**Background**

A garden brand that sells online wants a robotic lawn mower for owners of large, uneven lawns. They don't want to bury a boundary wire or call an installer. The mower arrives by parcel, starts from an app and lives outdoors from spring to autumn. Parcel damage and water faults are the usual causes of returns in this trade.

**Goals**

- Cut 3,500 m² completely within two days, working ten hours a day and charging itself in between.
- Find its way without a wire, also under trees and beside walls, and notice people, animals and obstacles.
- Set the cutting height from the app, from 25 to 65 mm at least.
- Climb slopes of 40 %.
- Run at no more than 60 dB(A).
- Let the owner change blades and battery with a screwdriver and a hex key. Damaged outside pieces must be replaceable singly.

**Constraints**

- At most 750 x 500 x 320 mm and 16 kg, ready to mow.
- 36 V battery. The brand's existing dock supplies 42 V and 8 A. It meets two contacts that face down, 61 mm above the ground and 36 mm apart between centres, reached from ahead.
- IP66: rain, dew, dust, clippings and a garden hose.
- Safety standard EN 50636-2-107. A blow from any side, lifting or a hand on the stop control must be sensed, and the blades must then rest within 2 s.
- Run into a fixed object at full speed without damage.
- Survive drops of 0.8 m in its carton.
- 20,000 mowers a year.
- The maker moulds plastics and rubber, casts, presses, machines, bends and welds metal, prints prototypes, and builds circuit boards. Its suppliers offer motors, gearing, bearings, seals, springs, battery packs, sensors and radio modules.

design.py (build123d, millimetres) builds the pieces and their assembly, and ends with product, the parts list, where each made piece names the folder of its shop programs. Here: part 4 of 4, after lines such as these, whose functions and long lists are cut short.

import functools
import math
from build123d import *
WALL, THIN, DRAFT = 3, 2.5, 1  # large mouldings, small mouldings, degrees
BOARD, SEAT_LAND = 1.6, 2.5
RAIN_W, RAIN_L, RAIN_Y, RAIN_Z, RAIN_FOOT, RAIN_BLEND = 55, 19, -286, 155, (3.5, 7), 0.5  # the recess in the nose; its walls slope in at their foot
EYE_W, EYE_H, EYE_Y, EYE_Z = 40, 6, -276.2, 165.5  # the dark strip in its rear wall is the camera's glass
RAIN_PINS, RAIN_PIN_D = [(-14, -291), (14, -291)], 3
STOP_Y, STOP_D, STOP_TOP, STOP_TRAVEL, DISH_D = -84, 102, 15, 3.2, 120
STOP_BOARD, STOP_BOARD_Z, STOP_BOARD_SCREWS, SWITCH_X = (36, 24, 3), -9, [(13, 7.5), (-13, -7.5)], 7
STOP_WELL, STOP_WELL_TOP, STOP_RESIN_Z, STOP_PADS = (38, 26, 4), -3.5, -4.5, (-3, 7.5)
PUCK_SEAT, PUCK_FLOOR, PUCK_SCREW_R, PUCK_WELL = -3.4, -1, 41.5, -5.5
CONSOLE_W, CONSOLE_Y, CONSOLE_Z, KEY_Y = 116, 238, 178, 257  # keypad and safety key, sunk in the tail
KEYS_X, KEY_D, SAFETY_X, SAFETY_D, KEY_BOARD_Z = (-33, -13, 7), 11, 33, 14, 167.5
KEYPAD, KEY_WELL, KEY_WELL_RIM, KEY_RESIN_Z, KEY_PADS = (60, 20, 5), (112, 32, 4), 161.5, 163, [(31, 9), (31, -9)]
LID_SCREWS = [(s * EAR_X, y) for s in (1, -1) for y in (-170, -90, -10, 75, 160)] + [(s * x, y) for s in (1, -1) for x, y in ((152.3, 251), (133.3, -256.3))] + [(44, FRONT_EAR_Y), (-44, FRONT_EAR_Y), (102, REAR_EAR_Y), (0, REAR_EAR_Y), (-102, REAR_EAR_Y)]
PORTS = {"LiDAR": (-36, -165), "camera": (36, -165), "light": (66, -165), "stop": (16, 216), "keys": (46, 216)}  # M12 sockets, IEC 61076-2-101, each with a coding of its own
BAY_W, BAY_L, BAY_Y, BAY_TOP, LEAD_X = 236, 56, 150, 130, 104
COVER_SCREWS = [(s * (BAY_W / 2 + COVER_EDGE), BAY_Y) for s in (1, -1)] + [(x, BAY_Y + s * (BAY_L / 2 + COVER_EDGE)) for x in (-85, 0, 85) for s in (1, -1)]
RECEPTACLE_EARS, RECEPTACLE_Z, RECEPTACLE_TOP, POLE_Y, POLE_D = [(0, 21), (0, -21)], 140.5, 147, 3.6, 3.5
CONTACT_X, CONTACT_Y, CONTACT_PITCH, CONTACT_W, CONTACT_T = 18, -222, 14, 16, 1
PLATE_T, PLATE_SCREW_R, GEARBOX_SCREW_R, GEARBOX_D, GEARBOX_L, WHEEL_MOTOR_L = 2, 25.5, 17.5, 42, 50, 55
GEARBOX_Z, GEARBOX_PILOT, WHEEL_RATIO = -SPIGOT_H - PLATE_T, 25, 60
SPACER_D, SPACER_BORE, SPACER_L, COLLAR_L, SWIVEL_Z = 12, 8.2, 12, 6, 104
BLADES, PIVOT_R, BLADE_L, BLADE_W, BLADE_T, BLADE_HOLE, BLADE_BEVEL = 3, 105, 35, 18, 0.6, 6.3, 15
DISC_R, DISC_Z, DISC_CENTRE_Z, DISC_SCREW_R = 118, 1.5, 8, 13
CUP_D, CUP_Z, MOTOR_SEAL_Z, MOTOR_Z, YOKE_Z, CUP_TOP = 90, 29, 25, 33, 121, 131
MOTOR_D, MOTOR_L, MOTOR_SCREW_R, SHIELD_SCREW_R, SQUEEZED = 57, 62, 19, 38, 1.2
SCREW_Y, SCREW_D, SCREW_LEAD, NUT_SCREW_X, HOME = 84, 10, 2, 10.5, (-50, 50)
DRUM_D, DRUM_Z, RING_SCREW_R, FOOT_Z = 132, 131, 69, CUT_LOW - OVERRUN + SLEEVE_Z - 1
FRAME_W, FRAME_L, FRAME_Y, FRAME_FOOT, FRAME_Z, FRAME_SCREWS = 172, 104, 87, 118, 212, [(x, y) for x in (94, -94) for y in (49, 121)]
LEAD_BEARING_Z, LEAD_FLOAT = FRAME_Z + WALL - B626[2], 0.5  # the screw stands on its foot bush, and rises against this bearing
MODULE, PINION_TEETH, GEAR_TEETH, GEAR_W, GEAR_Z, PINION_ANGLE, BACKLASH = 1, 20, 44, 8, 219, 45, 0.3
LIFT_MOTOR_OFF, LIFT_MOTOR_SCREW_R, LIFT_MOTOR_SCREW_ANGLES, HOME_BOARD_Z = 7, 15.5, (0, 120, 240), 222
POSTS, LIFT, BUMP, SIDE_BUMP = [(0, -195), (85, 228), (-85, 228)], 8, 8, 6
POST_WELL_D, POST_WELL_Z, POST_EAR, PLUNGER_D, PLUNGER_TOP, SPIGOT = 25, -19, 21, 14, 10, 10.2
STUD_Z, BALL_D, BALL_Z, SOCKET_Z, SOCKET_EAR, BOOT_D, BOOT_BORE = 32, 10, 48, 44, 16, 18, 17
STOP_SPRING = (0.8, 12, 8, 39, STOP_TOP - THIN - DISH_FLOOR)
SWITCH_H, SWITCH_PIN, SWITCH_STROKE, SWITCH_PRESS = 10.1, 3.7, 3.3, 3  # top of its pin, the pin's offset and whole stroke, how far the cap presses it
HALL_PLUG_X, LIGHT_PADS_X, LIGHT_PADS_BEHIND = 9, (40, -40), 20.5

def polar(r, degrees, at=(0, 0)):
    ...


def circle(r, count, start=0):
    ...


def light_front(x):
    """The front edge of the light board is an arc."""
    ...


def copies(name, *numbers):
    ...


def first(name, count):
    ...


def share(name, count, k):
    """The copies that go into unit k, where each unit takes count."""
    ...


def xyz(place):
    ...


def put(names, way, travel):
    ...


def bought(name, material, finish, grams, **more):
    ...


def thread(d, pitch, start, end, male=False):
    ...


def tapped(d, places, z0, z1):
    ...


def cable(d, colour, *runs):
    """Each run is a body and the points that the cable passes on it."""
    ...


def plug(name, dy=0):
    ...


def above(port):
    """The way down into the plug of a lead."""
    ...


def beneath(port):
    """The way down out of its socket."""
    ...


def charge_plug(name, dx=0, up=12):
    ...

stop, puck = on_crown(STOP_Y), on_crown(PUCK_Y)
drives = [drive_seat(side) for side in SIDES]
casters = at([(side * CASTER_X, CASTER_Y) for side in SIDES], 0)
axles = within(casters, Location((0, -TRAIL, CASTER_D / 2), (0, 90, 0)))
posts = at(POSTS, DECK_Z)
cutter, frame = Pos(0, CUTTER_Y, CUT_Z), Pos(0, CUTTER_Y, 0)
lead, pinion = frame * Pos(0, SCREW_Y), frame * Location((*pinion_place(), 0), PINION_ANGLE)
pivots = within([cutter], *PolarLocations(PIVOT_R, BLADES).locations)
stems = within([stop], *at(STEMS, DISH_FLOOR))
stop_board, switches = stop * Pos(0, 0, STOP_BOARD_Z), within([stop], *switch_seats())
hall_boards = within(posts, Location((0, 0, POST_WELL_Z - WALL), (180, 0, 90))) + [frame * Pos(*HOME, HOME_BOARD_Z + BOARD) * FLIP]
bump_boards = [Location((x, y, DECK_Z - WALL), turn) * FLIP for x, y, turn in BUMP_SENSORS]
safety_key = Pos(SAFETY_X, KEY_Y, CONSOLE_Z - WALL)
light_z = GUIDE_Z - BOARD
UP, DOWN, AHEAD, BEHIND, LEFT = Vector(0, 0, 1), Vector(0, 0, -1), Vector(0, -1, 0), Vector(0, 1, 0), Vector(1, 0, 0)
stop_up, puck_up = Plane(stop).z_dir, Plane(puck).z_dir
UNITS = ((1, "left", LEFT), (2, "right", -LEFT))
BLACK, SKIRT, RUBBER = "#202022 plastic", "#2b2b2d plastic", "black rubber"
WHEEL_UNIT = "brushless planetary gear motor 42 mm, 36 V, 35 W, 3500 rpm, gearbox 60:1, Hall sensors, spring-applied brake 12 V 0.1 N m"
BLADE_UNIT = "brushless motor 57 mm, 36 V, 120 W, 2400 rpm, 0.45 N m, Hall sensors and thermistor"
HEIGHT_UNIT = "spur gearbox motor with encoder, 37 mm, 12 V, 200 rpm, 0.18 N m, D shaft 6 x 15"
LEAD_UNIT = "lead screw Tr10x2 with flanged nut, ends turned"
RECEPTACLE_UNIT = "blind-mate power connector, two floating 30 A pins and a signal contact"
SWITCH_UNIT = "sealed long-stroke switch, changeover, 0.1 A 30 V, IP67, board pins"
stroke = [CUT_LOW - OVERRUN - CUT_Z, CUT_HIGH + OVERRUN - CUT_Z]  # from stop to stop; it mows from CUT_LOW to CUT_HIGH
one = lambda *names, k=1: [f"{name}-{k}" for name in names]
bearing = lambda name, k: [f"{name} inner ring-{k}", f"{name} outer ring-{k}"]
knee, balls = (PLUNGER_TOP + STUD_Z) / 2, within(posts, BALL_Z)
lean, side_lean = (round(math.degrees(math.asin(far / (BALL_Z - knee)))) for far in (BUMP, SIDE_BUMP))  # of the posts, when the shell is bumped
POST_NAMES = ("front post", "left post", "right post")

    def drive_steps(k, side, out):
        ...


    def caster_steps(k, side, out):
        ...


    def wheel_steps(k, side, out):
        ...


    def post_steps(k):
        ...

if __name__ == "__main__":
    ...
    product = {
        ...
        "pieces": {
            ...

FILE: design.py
            "Gearbox output": bought(WHEEL_UNIT, "steel", "steel", 170),
            "Wheel motor": bought(WHEEL_UNIT, "steel", "black paint", 460),  # with its brake
            "Wheel rotor": bought(WHEEL_UNIT, "steel", "steel", 85),
            "Blade motor": bought(BLADE_UNIT, "steel", "black paint", 560, threads=tapped(4, circle(MOTOR_SCREW_R, 4), 0, 8)),
            "Blade rotor": bought(BLADE_UNIT, "steel", "steel", 210, threads=tapped(4, [(0, 0)], DISC_CENTRE_Z + 0.5 - MOTOR_Z, DISC_CENTRE_Z + 11 - MOTOR_Z)),
            "Height motor": bought(HEIGHT_UNIT, "steel", "zinc steel", 165, threads=tapped(3, [polar(LIFT_MOTOR_SCREW_R, a, (LIFT_MOTOR_OFF, 0)) for a in LIFT_MOTOR_SCREW_ANGLES], 0, -4)),
            "Height motor shaft": bought(HEIGHT_UNIT, "steel", "steel", 4),
            "Lead screw": bought(LEAD_UNIT, "stainless steel", "stainless steel", 55),
            "Lead nut": bought(LEAD_UNIT, "acetal", "white plastic", 4),
            "Stop switch": bought(SWITCH_UNIT, "pbt", "black plastic", 0.7),
            "Switch pin": bought(SWITCH_UNIT, "pbt", "red plastic", 0.02),
            "Battery": bought("lithium-ion battery pack 36 V 8 Ah, 10S2P 21700, with protection, thermistor, 30 A fuse and pull strap", "lithium-ion cells in a PC-ABS case", "#24508f plastic", 1700),
            "Receptacle": bought(RECEPTACLE_UNIT, "PA6-GF30", BLACK, 8),
            "Receptacle pin": bought(RECEPTACLE_UNIT, "brass", "brass", 1.2),
            "Vision computer": bought("vision computer module 5 V 6 W with heat sink, Wi-Fi and 4G", "FR4 and aluminium", "black paint", 110),
            "RTK receiver": bought("RTK GNSS receiver module 5 V 0.6 W", "FR4", "green", 14),
            "Antenna": bought("dual-band GNSS patch antenna 66 mm, stud M12 x 1.5", "ceramic on FR4", "#d8d2c0 plastic", 70, threads=[thread(12, 1.5, (0, 0, 0), (0, 0, -10), True)]),
            "LiDAR": bought("solid-state LiDAR head 5 V 2 W, IP67", "PC", BLACK, 45),
            "Camera": bought("wide-angle camera head 5 V 0.8 W with its own glass, IP67", "PC", BLACK, 15),
        },
        "bodies": {
            "chassis": ["Tub-1"],
            **{f"{side} wheel": one("Gearbox output", "Wheel shaft", "Coupling key", "Axle spacer", "Shaft circlip", "Wheel hub", "Rim", "Tyre", "Wheel washer", "Wheel nut", "Wheel cap", k=k) + share("Axle inner ring", 2, k) for k, side, _ in UNITS},
            **{f"{side} rotor": one("Wheel rotor", k=k) for k, side, _ in UNITS},
            **{f"{side} fork": [f"Caster spindle-{k}", *share("Swivel inner ring", 2, k), *share("Caster inner ring", 2, k), *[c for name in ("Caster collar", "Caster spacer", "Caster nut") for c in copies(name, k, k + 2)]] for k, side, _ in UNITS},
            **{f"{side} caster": [f"Caster wheel-{k}", *share("Caster outer ring", 2, k)] for k, side, _ in UNITS},
            "cutter": one("Cup", "Lead nut", "Home magnet", "Blade motor", "Motor flange", "Flange O-ring", "Motor seal", "Shield") + first("Guide bush", 4) + first("Lead nut screw", 2) + first("Blade motor screw", 4) + first("Motor O-ring", 4) + first("Shield screw", 4),
            "disc": one("Blade rotor", "Disc hub", "Hub set screw", "Hub washer", "Hub screw", "Disc") + first("Disc screw", 3) + first("Blade insert", BLADES) + first("Blade screw", BLADES),
            **{f"blade {k}": [f"Blade-{k}"] for k in range(1, BLADES + 1)},
            "lead screw": one("Lead screw", "Lead inner ring", "Gear", "Gear circlip"),
            "pinion": one("Height motor shaft", "Pinion"),
            "plungers": first("Plunger", 3) + first("Post magnet", 3),  # each slides by itself in its own cap
            **{f"{body} {k}": [f"{name}-{k}"] for body, name in (("coil", "Bend spring"), ("stud", "Ball stud")) for k in (1, 2, 3)},
            "key": one("Safety key", "Key magnet"),
            "shell": one("Hood", "Grip", "Keeper", "LiDAR boot", "Light resin", "Key resin", "Stop resin", "Outer panel", "Inner panel", "Front band", "Left fender", "Right fender", "Rear skirt", "Light guide", "Light board", "LiDAR", "Camera", "Keypad", "Key board", "Puck base", "Puck cover", "Puck O-ring", "Antenna", "Antenna nut", "Stop dish", "Stop board")
            + [c for name, count in (("Ball socket", 3), ("Socket screw", 6), ("Bump magnet", 2), ("Buffer", 2), ("Grip screw", 2), ("Keeper screw", 2), ("Panel screw", 14), ("Skirt screw", 16), ("Light screw", 4), ("Sensor screw", 4), ("Rain pin", 2), ("Rain socket", 2), ("Key board screw", 4), ("Puck screw", 3), ("Stop board screw", 2), ("Stop switch", 2)) for c in first(name, count)],
            "stop cap": ["Stop cap-1", *first("Stem washer", 4), *first("Stem screw", 4)],
            **{f"switch pin {k}": [f"Switch pin-{k}"] for k in (1, 2)},
        },
        "joins": [
            *[[f"Battery pad-{k}", "Battery cover-1", "glue"] for k in (1, 2)],
            *[[f"Axle inner ring-{n}", f"Wheel shaft-{k}", "press"] for k in (1, 2) for n in (2 * k - 1, 2 * k)],
            *[[f"{name} outer ring-{n}", f"{seat}-{k}", "press"] for name, seat in (("Swivel", "Caster socket"), ("Caster", "Caster wheel")) for k in (1, 2) for n in (2 * k - 1, 2 * k)],
            *[[*one(a, b, k=k), how] for k in (1, 2) for a, b, how in (("Axle seal", "Axle housing", "press"), ("Tyre", "Rim", "overmould"), ("Wheel cap", "Rim", "press"))],
            *[[f"Caster collar-{n}", f"Caster spindle-{k}", "weld"] for k in (1, 2) for n in (k, k + 2)],
            *[[f"{screw}-{k}", f"Charging contact-{k}", "solder"] for k in (1, 2) for screw in ("Contact screw", "Terminal screw")],
            *[[piece, "Cup-1", "glue"] for piece in first("Guide bush", 4) + ["Home magnet-1"]],
            ["Motor seal-1", "Motor flange-1", "press"],
            *[[*pair, "glue"] for k in (1, 2) for pair in ((f"Bump magnet-{k}", "Hood-1"), (f"Buffer-{k}", "Front band-1"))],
            *[[*one(f"{name} resin", well), "glue"] for name, well in (("Stop", "Stop dish"), ("Key", "Hood"), ("Light", "Light guide"))],
            *[[insert, "Disc-1", "press"] for insert in first("Blade insert", BLADES)],  # knurled, and sunk in hot
            ["Lead outer ring-1", "Height frame-1", "press"],
            ["Pinion-1", "Height motor shaft-1", "glue"],
            *[[*one("Post magnet", "Plunger", k=k), "glue"] for k in (1, 2, 3)],
            *[[*one("Bend spring", "Ball stud", k=k), "press"] for k in (1, 2, 3)],  # screwed on over a bead, and its lower end on the plunger likewise
            *[[pin, "Hood-1", "press"] for pin in first("Rain pin", 2)],  # knurled
            *[[*one("Rain socket", "Rain pin", k=k), "press"] for k in (1, 2)],
            ["Key magnet-1", "Safety key-1", "press"],
            *[[piece, "Inner panel-1", "weld"] for piece in one("Puck base", "Stop dish")],  # ultrasonic
            *[[switch, "Stop board-1", "solder"] for switch in first("Stop switch", 2)],
        ],
        "joints": [
            *[{"name": f"{side} wheel", "type": "hinge", "on": "chassis", "moves": f"{side} wheel", "at": xyz(drives[k - 1]), "axis": xyz(LEFT)} for k, side, _ in UNITS],
            *[{"name": f"{side} rotor", "type": "hinge", "on": "chassis", "moves": f"{side} rotor", "at": xyz(drives[k - 1] * Pos(0, 0, GEARBOX_Z - GEARBOX_L)), "axis": xyz(LEFT)} for k, side, _ in UNITS],
            *[{"name": f"{side} swivel", "type": "hinge", "on": "chassis", "moves": f"{side} fork", "at": xyz(casters[k - 1] * Pos(0, 0, SWIVEL_Z)), "axis": xyz(UP)} for k, side, _ in UNITS],
            *[{"name": f"{side} caster", "type": "hinge", "on": f"{side} fork", "moves": f"{side} caster", "at": xyz(axles[k - 1]), "axis": xyz(LEFT)} for k, side, _ in UNITS],
            {"name": "cutting height", "type": "slide", "on": "chassis", "moves": "cutter", "at": xyz(cutter * Pos(0, SCREW_Y, YOKE_Z)), "axis": xyz(UP), "range": stroke},
            {"name": "lead screw", "type": "hinge", "on": "chassis", "moves": "lead screw", "at": xyz(lead * Pos(0, 0, LEAD_BEARING_Z)), "axis": xyz(UP)},
            {"name": "pinion", "type": "hinge", "on": "chassis", "moves": "pinion", "at": xyz(pinion * Pos(0, 0, FRAME_Z)), "axis": xyz(UP)},
            {"name": "disc", "type": "hinge", "on": "cutter", "moves": "disc", "at": xyz(cutter * Pos(0, 0, MOTOR_Z)), "axis": xyz(UP)},
            *[{"name": f"blade {k}", "type": "hinge", "on": "disc", "moves": f"blade {k}", "at": xyz(pivot), "axis": xyz(UP)} for k, pivot in enumerate(pivots, 1)],
            {"name": "shell lift", "type": "slide", "on": "chassis", "moves": "plungers", "at": xyz(posts[0]), "axis": xyz(UP), "range": [0, LIFT]},
            # a post's coil bends along its whole length, any way
            *[{"name": f"{name} {way}", "type": "hinge", "on": on, "moves": moves, "at": xyz(posts[k - 1] * Pos(0, 0, knee)), "axis": xyz(axis), "range": [-far, far], "flexes": f"Bend spring-{k}"}
              for k, name in enumerate(POST_NAMES, 1) for way, on, moves, axis, far in (("along", "plungers", f"coil {k}", LEFT, lean), ("across", f"coil {k}", f"stud {k}", BEHIND, side_lean))],
            {"name": "front ball", "type": "ball", "on": "stud 1", "moves": "shell", "at": xyz(balls[0]), "axis": xyz(UP), "range": {"tilt": [-20, 20], "lean": [-20, 20], "turn": [-5, 5]}},
            {"name": "safety key", "type": "slide", "on": "shell", "moves": "key", "at": xyz(safety_key), "axis": xyz(UP), "range": [0, 12], "loose": True, "holds_by": ["Safety key-1", "Hood-1"]},  # it sticks in its hole, and stays there while the mower works
            {"name": "stop", "type": "slide", "on": "shell", "moves": "stop cap", "at": xyz(stop), "axis": xyz(-stop_up), "range": [0, STOP_TRAVEL]},  # pressed off its middle, it rocks instead
            *[{"name": f"switch pin {k}", "type": "slide", "on": "shell", "moves": f"switch pin {k}", "at": xyz(switch * Pos(-SWITCH_PIN, 0, SWITCH_H)), "axis": xyz(-stop_up), "range": [0, SWITCH_STROKE]} for k, switch in enumerate(switches, 1)],
        ],
        "stops": [
            {"joint": "cutting height", "at": stroke[0], "between": ["Guide bush-3", "Tub-1"]},
            {"joint": "cutting height", "at": stroke[1], "between": ["Guide bush-1", "Height frame-1"]},
            {"joint": "shell lift", "at": 0, "between": ["Plunger-1", "Lid-1"]},
            {"joint": "shell lift", "at": LIFT, "between": ["Grip-1", "Handle-1"]},
            {"joint": "shell lift", "at": LIFT, "between": ["Keeper-1", "Tub-1"]},
            {"joint": "stop", "at": 0, "between": ["Stem washer-1", "Stop dish-1"]},
            {"joint": "stop", "at": STOP_TRAVEL, "between": ["Stop cap-1", "Stop dish-1"]},
        ],
        "loops": [{"between": [f"stud {k}", "shell"], "type": "ball", "at": xyz(balls[k - 1]), "axis": xyz(UP)} for k in (2, 3)],
        "couples": [
            *[{"follows": f"{side} rotor", "drive": f"{side} wheel", "ratio": WHEEL_RATIO, "between": one("Wheel rotor", "Gearbox output", k=k), "unit": True} for k, side, _ in UNITS],
            {"follows": "lead screw", "drive": "cutting height", "ratio": -360 / SCREW_LEAD, "between": ["Lead screw-1", "Lead nut-1"], "unit": True},
            {"follows": "pinion", "drive": "lead screw", "ratio": -GEAR_TEETH / PINION_TEETH, "between": ["Pinion-1", "Gear-1"]},
        ],
        "followers": [{"joint": f"switch pin {k}", "between": [f"Switch pin-{k}", "Stop cap-1"], "toward": -1} for k in (1, 2)],
        "bends": [[buffer, "Tub-1"] for buffer in first("Buffer", 2)],
        "drives": [
            *[{"joint": f"{side} wheel", "by": one("Wheel motor", "Wheel rotor", k=k), "rated": 4, "peak": 8, "speed": 350} for k, side, _ in UNITS],
            {"joint": "cutting height", "by": ["Height motor-1", "Height motor shaft-1"], "rated": 150, "peak": 180, "speed": 3},
            {"joint": "disc", "by": ["Blade motor-1", "Blade rotor-1"], "rated": 0.45, "peak": 0.9, "speed": 2400 * 6},
        ],
        "springs": [
            *[{"copy": f"Lift spring-{k}", "from": ["plungers", xyz(post * Pos(0, 0, POST_WELL_Z + WALL))], "to": ["chassis", xyz(post)]} for k, post in enumerate(posts, 1)],
            *[{"copy": f"Bend spring-{k}", "from": ["plungers", xyz(post * Pos(0, 0, PLUNGER_TOP))], "to": [f"stud {k}", xyz(post * Pos(0, 0, STUD_Z))]} for k, post in enumerate(posts, 1)],
            *[{"copy": f"Stop spring-{k}", "from": ["shell", xyz(stem)], "to": ["stop cap", xyz(stem * Pos(0, 0, STOP_SPRING[-1]))]} for k, stem in enumerate(stems, 1)],
            {"copy": "Bellows-1", "from": ["cutter", xyz(cutter * Pos(0, 0, CUP_Z))], "to": ["chassis", xyz(frame * Pos(0, 0, DRUM_Z))]},
            *[{"copy": f"Post boot-{k}", "from": ["chassis", xyz(post * Pos(0, 0, WALL))], "to": [f"stud {k}", xyz(post * Pos(0, 0, STUD_Z + WALL))]} for k, post in enumerate(posts, 1)],
        ],
        "rolls": {"along": xyz(AHEAD), "wheels": [[f"{side} {joint}", f"{name}-{k}"] for joint, name in (("wheel", "Tyre"), ("caster", "Caster wheel")) for k, side, _ in UNITS]},
        # Rails; PACK has the battery's own fuse, and the others lie behind the main board's 20 A fuse:
        #   PACK      36 V (42 V full), 15 A at most, from the battery by two 2.5 mm2 wires
        #   charging  42 V, 8 A, from the contacts through the charge board's two MOSFETs and shunt; the controller switches them by the pack's voltage, current and thermistor; cables "charger" and "charge"
        #   VM        36 V, 13 A peak, from PACK through relay K1, beside which 1k charges the capacitors; if it doesn't sag under a test pulse, K1 is welded. +12V_RUN, 2 A, from +12V through relay K2
        #   FEED      0.9 A for both converters, by one diode from PACK and one from the contacts (1.1 A resetting fuse, cable "charge"), so the dock starts a mower whose pack has cut off
        #   +12V      3 A converter: gate drivers and, each behind a 0.35 A resetting fuse, the stop loop with the relay coils and the light board (0.1 A)
        #   +5V       3 A converter: computer with LiDAR and camera (1.8 A), receiver with antenna (0.15 A), Hall sensors of the motors
        #   +3V3      0.3 A regulator: controller, tilt sensor, Hall and bump boards, encoder, keys, buzzer
        #   off       the power key or the dock starts both converters, and the controller holds them on; when it lets go, the mower draws 0.4 mA
        # Motors and sensors:
        #   wheel motors   1.3 A, 2.6 A peak each: a MOSFET bridge on VM each; cables "left" and "right", with their Hall sensors on "left halls" and "right halls"
        #   wheel brakes   0.4 A each from +12V_RUN to release, and half of that to hold; their wires lie in cables "left" and "right"
        #   blade motor    4 A, 8 A peak: a MOSFET bridge on VM; cables "blade" and, with its thermistor, "blade halls". All three brake by shorting their windings
        #   relay K3       +12V_RUN holds it open and enables the blade motor's gate driver; without it, K3 shorts that motor through 1 ohm a contact, so with less than 28 A
        #   height motor   0.5 A: DRV8871 on +12V_RUN, which limits it to 0.6 A; cable "height", with its encoder
        #   Hall boards    analogue inputs; cables "home", and "post 1" to "post 3" for lifting. Rain pins: an analogue input, by way of the light board and cable "light"
        #   bump boards    three-axis Hall sensors on I2C, which tell from where a blow comes; cables "front bump" and "rear bump". The mower slows for what LiDAR and camera see
        #   stop           one switch (cable "stop") and the safety key's reed (cable "keys") lie in series with the coils of K1 and K2, and so cut all motors; the other switch goes to the
        #                  controller, which brakes, drops the relays by itself, compares the two, and keeps all off until the start key
        "cables": [
            *[cable(3.2, colour, ("chassis", (LEAD_X, BAY_Y + y, RECEPTACLE_TOP), (LEAD_X + 1, BAY_Y + y, 155), (105, BAY_Y + y, 164), (101, BAY_Y + y, 172), (94, BAY_Y + y, 174.5), (87, BAY_Y + y, 172), (83, BAY_Y + y, 164), plug("battery", y))) for colour, y in (("red", -POLE_Y), ("black", POLE_Y))],
            cable(2, "white", ("chassis", (LEAD_X, BAY_Y + 9, RECEPTACLE_TOP), (104, 160, 157), (95, 162, 165), (87, 163, 160), plug("pack"))),
            *[cable(3.2, colour, ("chassis", (x, -240.5, 71), (x, -248, 80), (x + 2, -245, 102), (x + 14, -232, 118), (62, -200 + y, 122), (80 - y, -176, 128), (88 - y, -150, 141), (96 - y, -134, 147), charge_plug("contacts", -y, 22), charge_plug("contacts", -y, 8)))
              for colour, x, y in (("red", CONTACT_X, -2.5), ("black", -CONTACT_X, 2.5))],
            *[cable(3.2, colour, ("chassis", charge_plug("main board", y, 8), charge_plug("main board", y, 22), (111 + y, -116, 148), (110 + y, -90, 146), (110 + y, 40, 140), (110 + y, 100, 162), (96, 121 + y, 176), (80, 127 + y, 170), plug("charger", y))) for colour, y in (("red", -2.5), ("black", 2.5))],
            cable(3, "grey", ("chassis", charge_plug("control", 0, 6), (104, -167, 133), (98, -152, 136), (76, -128, 134), (20, -122, 130), (-40, -106, 132), (-90, -84, 134), (-102, 0, 142), (-101, 96, 150), (-100, 124, 162), (-90, 137, 163), plug("charge"))),
            cable(4.5, "black", ("chassis", (62, 206, 103), (57, 194, 131), (60, 194, 154), (45, 189, 172), (25, 182, 162), plug("left"))),
            cable(3, "grey", ("chassis", (68, 206, 103), (63, 196, 128), (63, 191, 154), (51, 187, 166), (38, 184, 160), plug("left halls"))),
            cable(4.5, "black", ("chassis", (-62, 206, 103), (-56, 199, 131), (-62, 196, 152), (-50, 188, 172), (-29, 182, 165), plug("right"))),
            cable(3, "grey", ("chassis", (-42, 206, 103), (-30, 199, 133), (-38, 191, 153), (-28, 189, 167), (-13, 186, 162), plug("right halls"))),
            *[cable(d, colour, ("cutter", (8, y, 140), (12, y, 165), (30, y, 182), (55, y, 184), (82, y + 8, 178)), ("chassis", (x, 50, 176), (x - 8, 100, 178), (70, 114, z), (plug(name)[0] + 12, 116, z - 6), plug(name)))
              for d, colour, name, x, y, z in ((5.5, "black", "blade", 112, -32, 178), (3, "grey", "blade halls", 118, -39, 187))],
            cable(3.5, "grey", ("chassis", (28, 77, 146), (31, 80, 125), (34, 96, 113.5), (23, 110, 116), (15, 110, 138), (17, 108, 151), (7, 109, 164), (-6, 114, 159), plug("height"))),
            cable(2.5, "grey", ("chassis", hall_boards[3] * Pos(HALL_PLUG_X, -7, BOARD + 2.8), (-38, 29, 219), (-29, 39, 219), (-28, 61, 219), (-38, 99, 220), (-37, 115, 209), (-23, 117, 168), plug("home"))),
            cable(2.5, "grey", ("chassis", hall_boards[0] * Pos(HALL_PLUG_X, -7, BOARD + 2.8), (28, -206, 126), (80, -186, 131), (122, -176, 134), (131, -132, 136), (122, 61, 152), (112, 104, 186), (80, 113, 192), (-5, 114, 190), (-27, 115, 174), plug("post 1"))),
            cable(2.5, "grey", ("chassis", hall_boards[1] * Pos(HALL_PLUG_X, -7, BOARD + 2.8), (105, 214, 123), (105, 197, 122), (89, 191, 122), (-69, 190, 123), (-96, 188, 136), (-104, 189, 157), (-82, 185, 160), plug("post 2"))),
            cable(2.5, "grey", ("chassis", hall_boards[2] * Pos(HALL_PLUG_X, -7, BOARD + 2.8), (-68, 213, 121), (-68, 201, 116), (-93, 193, 118), (-105, 186, 133), (-107, 172, 157), (-90, 152, 163), plug("post 3"))),
            cable(2.5, "grey", ("chassis", bump_boards[0] * Pos(HALL_PLUG_X, -7, BOARD + 2.8), (-82, -155, 141), (-104, -120, 149), (-118, -80, 158), (-118, 22, 160), (-119, 95, 166), (-100, 108, 170), (-80, 111, 165), plug("front bump"))),
            cable(2.5, "grey", ("chassis", bump_boards[1] * Pos(HALL_PLUG_X, -7, BOARD + 2.8), (108, 244, 142), (98, 258, 138), (70, 260, 132), (30, 240, 122), (-20, 204, 117), (-90, 200, 112), (-112, 191, 128), (-113, 176, 158), (-92, 163, 165), plug("rear bump"))),
            cable(4, "grey", ("chassis", (-93, -117.5, 124), (-96, -112, 138), (-108, -85, 147), (-112, 20, 150), (-110, 95, 168), (-90, 113, 178), (-62, 115, 172), plug("computer"))),
            cable(3, "grey", ("chassis", (-106, 71, 124), (-106, 76, 140), (-102, 102, 160), (-89, 112, 167), (-70, 115, 163), plug("receiver"))),
            # from the sockets in the lid to the boards
            cable(4, "black", ("chassis", *beneath("LiDAR"), (-37, -161, 124), (-44, -157, 121))),
            cable(4, "black", ("chassis", *beneath("camera"), (26, -158, 123), (-5, -146, 122), (-44, -141, 121))),
            cable(4, "black", ("chassis", *beneath("light"), (68, -156, 123), (76, -134, 124), (98, -104, 130), (121, -78, 142), (126, -30, 148), (127, 60, 158), (116, 106, 192), (80, 119, 199), (-10, 125, 197), (-37, 122, 178), plug("light"))),
            cable(4, "black", ("chassis", *beneath("keys"), (36, 208, 125), (-15, 196, 128), (-60, 194, 129), (-87, 197, 140), (-85, 192, 166), (-57, 185, 161), plug("keys"))),
            cable(3, "black", ("chassis", *beneath("stop"), (9, 208, 129), (-15, 195, 133), (-64, 190, 134), (-90, 193, 136), (-91, 190, 163), (-72, 185, 160), plug("stop"))),
            cable(3, "black", ("chassis", *beneath("aerial"), (-52, 208, 127), (-80, 194, 129), (-116, 184, 137), (-127, 150, 146), (-127, 90, 146), (-126, 74, 137), (-126, 71, 124))),
            # the shell's leads; their loops let it stand tilted over the chassis while they are plugged
            cable(4, "black", ("shell", (0, -307, 93), (-6, -296, 96), (-22, -288, 112), (-38, -287, 136), (-46, -274, 152)), ("chassis", (-62, -240, 162), (-70, -205, 176), (-62, -184, 196), (-46, -171, 205), (-37.5, -166, 200), *above("LiDAR"))),
            cable(4, "black", ("shell", (0, EYE_Y + 28, EYE_Z - 3), (6, -238, 163), (30, -232, 164)), ("chassis", (56, -228, 164), (64, -205, 176), (56, -184, 196), (45, -172, 205), (37.5, -166, 200), *above("camera"))),
            cable(4, "black", ("shell", (LIGHT_PADS_X[0], light_front(LIGHT_PADS_X[0]) + LIGHT_PADS_BEHIND, light_z), (40, -306, 69), (40, -295, 70), (39, -289, 88), (39, -287, 136), (48, -274, 152)), ("chassis", (84, -238, 160), (98, -200, 172), (92, -176, 193), (78, -167, 203), (68, -165, 199), *above("light"))),
            *[cable(1.5, "grey", ("shell", (x, y, RAIN_Z - 14.5), (x, y + 1, 132), (x / 7 - 30, -290, 112), (x / 7 - 39, -290, 88), (x / 7 - 40, -296, 72), (x / 7 - 40, -305, 71), (LIGHT_PADS_X[1] + x / 7, light_front(LIGHT_PADS_X[1]) + LIGHT_PADS_BEHIND, light_z))) for x, y in RAIN_PINS],

            cable(5, "black", ("shell", (KEY_PADS[1][0], KEY_Y + KEY_PADS[1][1], KEY_BOARD_Z - BOARD), (31, 244, 158.5), (31, 234, 157.5), (31, 224, 170), (30, 212, 190)), ("chassis", (28, 190, 202), (34, 168, 215), (46, 176, 220), (47, 200, 212), (46, 213, 201), *above("keys"))),
            cable(4, "black", ("shell", *[stop * Pos(*point) for point in ((*STOP_PADS, STOP_BOARD_Z + BOARD), (-3, 11, 1), (-2, 21, 3), (0, 34, -7), (0, 41, -18), (3, 50, -27))], (24, -8, 240)), ("chassis", (70, 2, 240), (90, 35, 240), (66, 72, 241), (36, 112, 240), (17, 175, 219), (16, 206, 206), (16, 214.5, 198), *above("stop"))),
            cable(3, "black", ("shell", puck * Pos(0, 0, PUCK_WELL - 10), (-1, 74, 248), (-6, 58, 241)), ("chassis", (-18, 24, 239), (-40, 12, 239), (-58, 34, 239), (-50, 112, 240), (-42, 175, 216), (-44, 208, 196), *above("aerial"))),
        ],
        "order": [
            {"put": ["Tub-1"]},
            put(first("Contact O-ring", 4), DOWN, 10),
            *[step for k in (1, 2) for step in (
                {"group": f"contact {k}", "steps": [{"put": [f"Charging contact-{k}"]}, put(one("Contact screw", "Terminal screw", k=k), DOWN, 20)]},
                put(f"@contact {k}", DOWN, 20),
            )],
            put(first("Contact washer", 4), UP, 75),
            put(first("Terminal nut", 2), UP, 75),
            put(first("Ring terminal", 2), UP, 75),
            put(first("Contact nut", 4), UP, 75),
            put("Handle-1", DOWN, 20),
            put(first("Handle screw", 4), DOWN, 35),
            *[step for unit in UNITS for step in drive_steps(*unit) + caster_steps(*unit)],
            put("Bellows-1", UP, 70),
            put("Bellows ring-1", UP, 10),
            put(first("Ring screw", 6), UP, 20),
            put(first("Guide rod", 2) + ["Foot bush-1"], UP, 30),
            {"group": "cutter", "steps": [
                {"put": ["Cup-1"]},
                put(copies("Guide bush", 1, 2) + ["Home magnet-1"], UP, 20),
                put(copies("Guide bush", 3, 4), DOWN, 15),
                put(["Lead nut-1", "Lead screw-1"], UP, 75),
                put(first("Lead nut screw", 2), UP, 15),
            ]},
            put("@cutter", UP, 160),
            put("Shield-1", DOWN, 30),
            {"group": "spindle", "steps": [
                {"put": ["Motor flange-1"]},
                put(["Motor seal-1", "Flange O-ring-1", *first("Motor O-ring", 4)], UP, 15),
                put(["Blade motor-1", "Blade rotor-1"], UP, 30),  # with heat-sink paste
                put(first("Blade motor screw", 4), DOWN, 20),
                put("Disc hub-1", DOWN, 20),
                {"put": ["Hub set screw-1"], "path": [xyz(LEFT * 17), xyz(DOWN * 20)]},
                put("Hub washer-1", DOWN, 10),
                put("Hub screw-1", DOWN, 15),
            ]},
            put("@spindle", DOWN, 110),
            put(first("Shield screw", 4), DOWN, 30),
            {"group": "frame", "steps": [
                {"put": ["Height frame-1"]},
                put(bearing("Lead", 1), DOWN, 100),
                put(["Height motor-1", "Height motor shaft-1"], DOWN, 115),
                put(first("Height motor screw", 3), UP, 10),
                put("Pinion-1", UP, 15),
                put("Hall board-4", UP, 10),
                put(share("Hall board screw", 2, 6), UP, 15),
            ]},
            put("@frame", UP, 120),
            put(first("Frame screw", 4), UP, 100),
            put("Gear-1", UP, 20),
            put("Gear circlip-1", UP, 10),
            put(one("Main board", "Vision computer", "RTK receiver", "Charge board"), UP, 100),
            put(["Receptacle-1", *first("Receptacle pin", 2)], UP, 20),
            put(first("Main board screw", 6) + first("Module screw", 10) + first("Receptacle screw", 2), UP, 30),
            put("Lid gasket-1", UP, 10),
            {"group": "lid", "steps": [
                {"put": ["Lid-1"]},
                put(first("Panel socket", len(PORTS)) + ["Vent-1"], UP, 20),
                put(first("Socket nut", len(PORTS)) + one("Gland nut", "Aerial socket"), DOWN, 20),
                put("Aerial nut-1", UP, 15),
                put(first("Hall board", 3) + first("Bump board", 2), DOWN, 25),
                put(first("Hall board screw", 10), DOWN, 25),
                *[step for k in (1, 2, 3) for step in post_steps(k)],
            ]},
            put("@lid", UP, 110),
            put(first("Lid screw", len(LID_SCREWS)), UP, 20),
            put("Battery-1", DOWN, 100),
            {"group": "battery cover", "steps": [{"put": ["Battery cover-1"]}, put(["Battery gasket-1", *first("Battery pad", 2)], UP, 10)]},
            put("@battery cover", DOWN, 10),
            put(first("Cover screw", len(COVER_SCREWS)), DOWN, 20),
            {"group": "disc", "steps": [{"put": ["Disc-1"]}, put(first("Blade insert", BLADES), DOWN, 12), put(first("Blade", BLADES), DOWN, 5), put(first("Blade screw", BLADES), DOWN, 12)]},  # their threads carry a locking patch
            put("@disc", DOWN, 15),
            put(first("Disc screw", 3), DOWN, 20),
            {"group": "stop", "steps": [
                {"put": ["Stop dish-1"]},
                put("Stop board-1", stop_up, 20),
                put(one("Stop switch", "Switch pin") + one("Stop switch", "Switch pin", k=2), stop_up, 20),
                put(first("Stop board screw", 2), stop_up, 30),
                {"put": ["Stop resin-1"], "in_place": "poured"},
                put(first("Stop spring", 4), stop_up, 30),
            ]},
            {"group": "puck", "steps": [
                {"put": ["Puck base-1"]},
                put(["Antenna-1", "Puck O-ring-1"], puck_up, 20),
                put("Antenna nut-1", -puck_up, 10),
                put("Puck cover-1", puck_up, 15),
                put(first("Puck screw", 3), -puck_up, 15),
            ]},
            {"group": "top", "steps": [
                {"put": ["Inner panel-1"]},
                put("@stop", stop_up, 25),
                put("@puck", puck_up, 20),
                put("Stop cap-1", stop_up, 40),
                put(first("Stem washer", 4), -stop_up, 10),
                put(first("Stem screw", 4), -stop_up, 15),
            ]},
            {"group": "shell", "steps": [
                {"put": ["Hood-1"]},
                put(["Outer panel-1", *first("Rain pin", 2)], UP, 20),
                put("@top", UP, 25),
                put(first("Panel screw", 14), DOWN, 20),
                {"group": "key", "steps": [{"put": ["Safety key-1"]}, put("Key magnet-1", DOWN, 10)]},
                put("@key", UP, 15),
                put("Keypad-1", DOWN, 15),
                put("Key board-1", DOWN, 10),
                put(first("Key board screw", 4), DOWN, 15),
                {"put": ["Key resin-1"], "in_place": "poured"},
                {"put": ["Camera-1"], "path": [xyz(BEHIND * 6), xyz(DOWN * 50)]},
                put(copies("Sensor screw", 3, 4), DOWN, 50),
                put(first("Ball socket", 3) + first("Bump magnet", 2), DOWN, 15),
                put(first("Socket screw", 6), DOWN, 20),
                put("Front band-1", DOWN, 20),
                put(one("Left fender", "Right fender", "Rear skirt"), DOWN, 20),
                put(first("Skirt screw", 16), DOWN, 20),
                put(first("Buffer", 2), BEHIND, 10),
                {"group": "LiDAR", "steps": [{"put": ["LiDAR-1"]}, put("LiDAR boot-1", AHEAD, 10)]},
                {"put": ["@LiDAR"], "path": [xyz(BEHIND * 30), xyz(DOWN * 70)]},
                put(first("Sensor screw", 2), DOWN, 60),
                {"put": ["Light guide-1"], "path": [xyz(BEHIND * 30), xyz(DOWN * 40)]},
                put("Light board-1", DOWN, 40),
                put(first("Light screw", 4), DOWN, 50),
                put(first("Rain socket", 2), DOWN, 15),
                {"put": ["Light resin-1"], "in_place": "poured"},
            ]},
            *[step for unit in UNITS for step in wheel_steps(*unit)],
            put(first("Lead plug", len(PORTS)) + ["Aerial plug-1"], UP, 15),  # with the shell held over the chassis
            put("@shell", UP, 200),
            put(one("Grip", "Keeper"), DOWN, 90),
            put(first("Grip screw", 2) + first("Keeper screw", 2), DOWN, 80),
        ],
        "show": [
            {"light": True, "move": {"cutting height": -15, "left swivel": 180, "right swivel": 180}, "seconds": 1},
            {"light": True, "move": {"roll": 500, "disc": -2880}, "seconds": 2.2, "steady": True},
            {"light": True, "move": {"cutting height": 25, "disc": -4320}, "seconds": 1.2},
            *[{"move": {joint: to}, "seconds": 0.25} for joint, far in (("front post along", -lean), ("front post across", side_lean), ("shell lift", LIFT), ("stop", STOP_TRAVEL)) for to in (far, 0)],
        ],
        "spec": {"size": [680, 450, 290], "grams": 14000, "volts": 36, "ip": 66},
    }
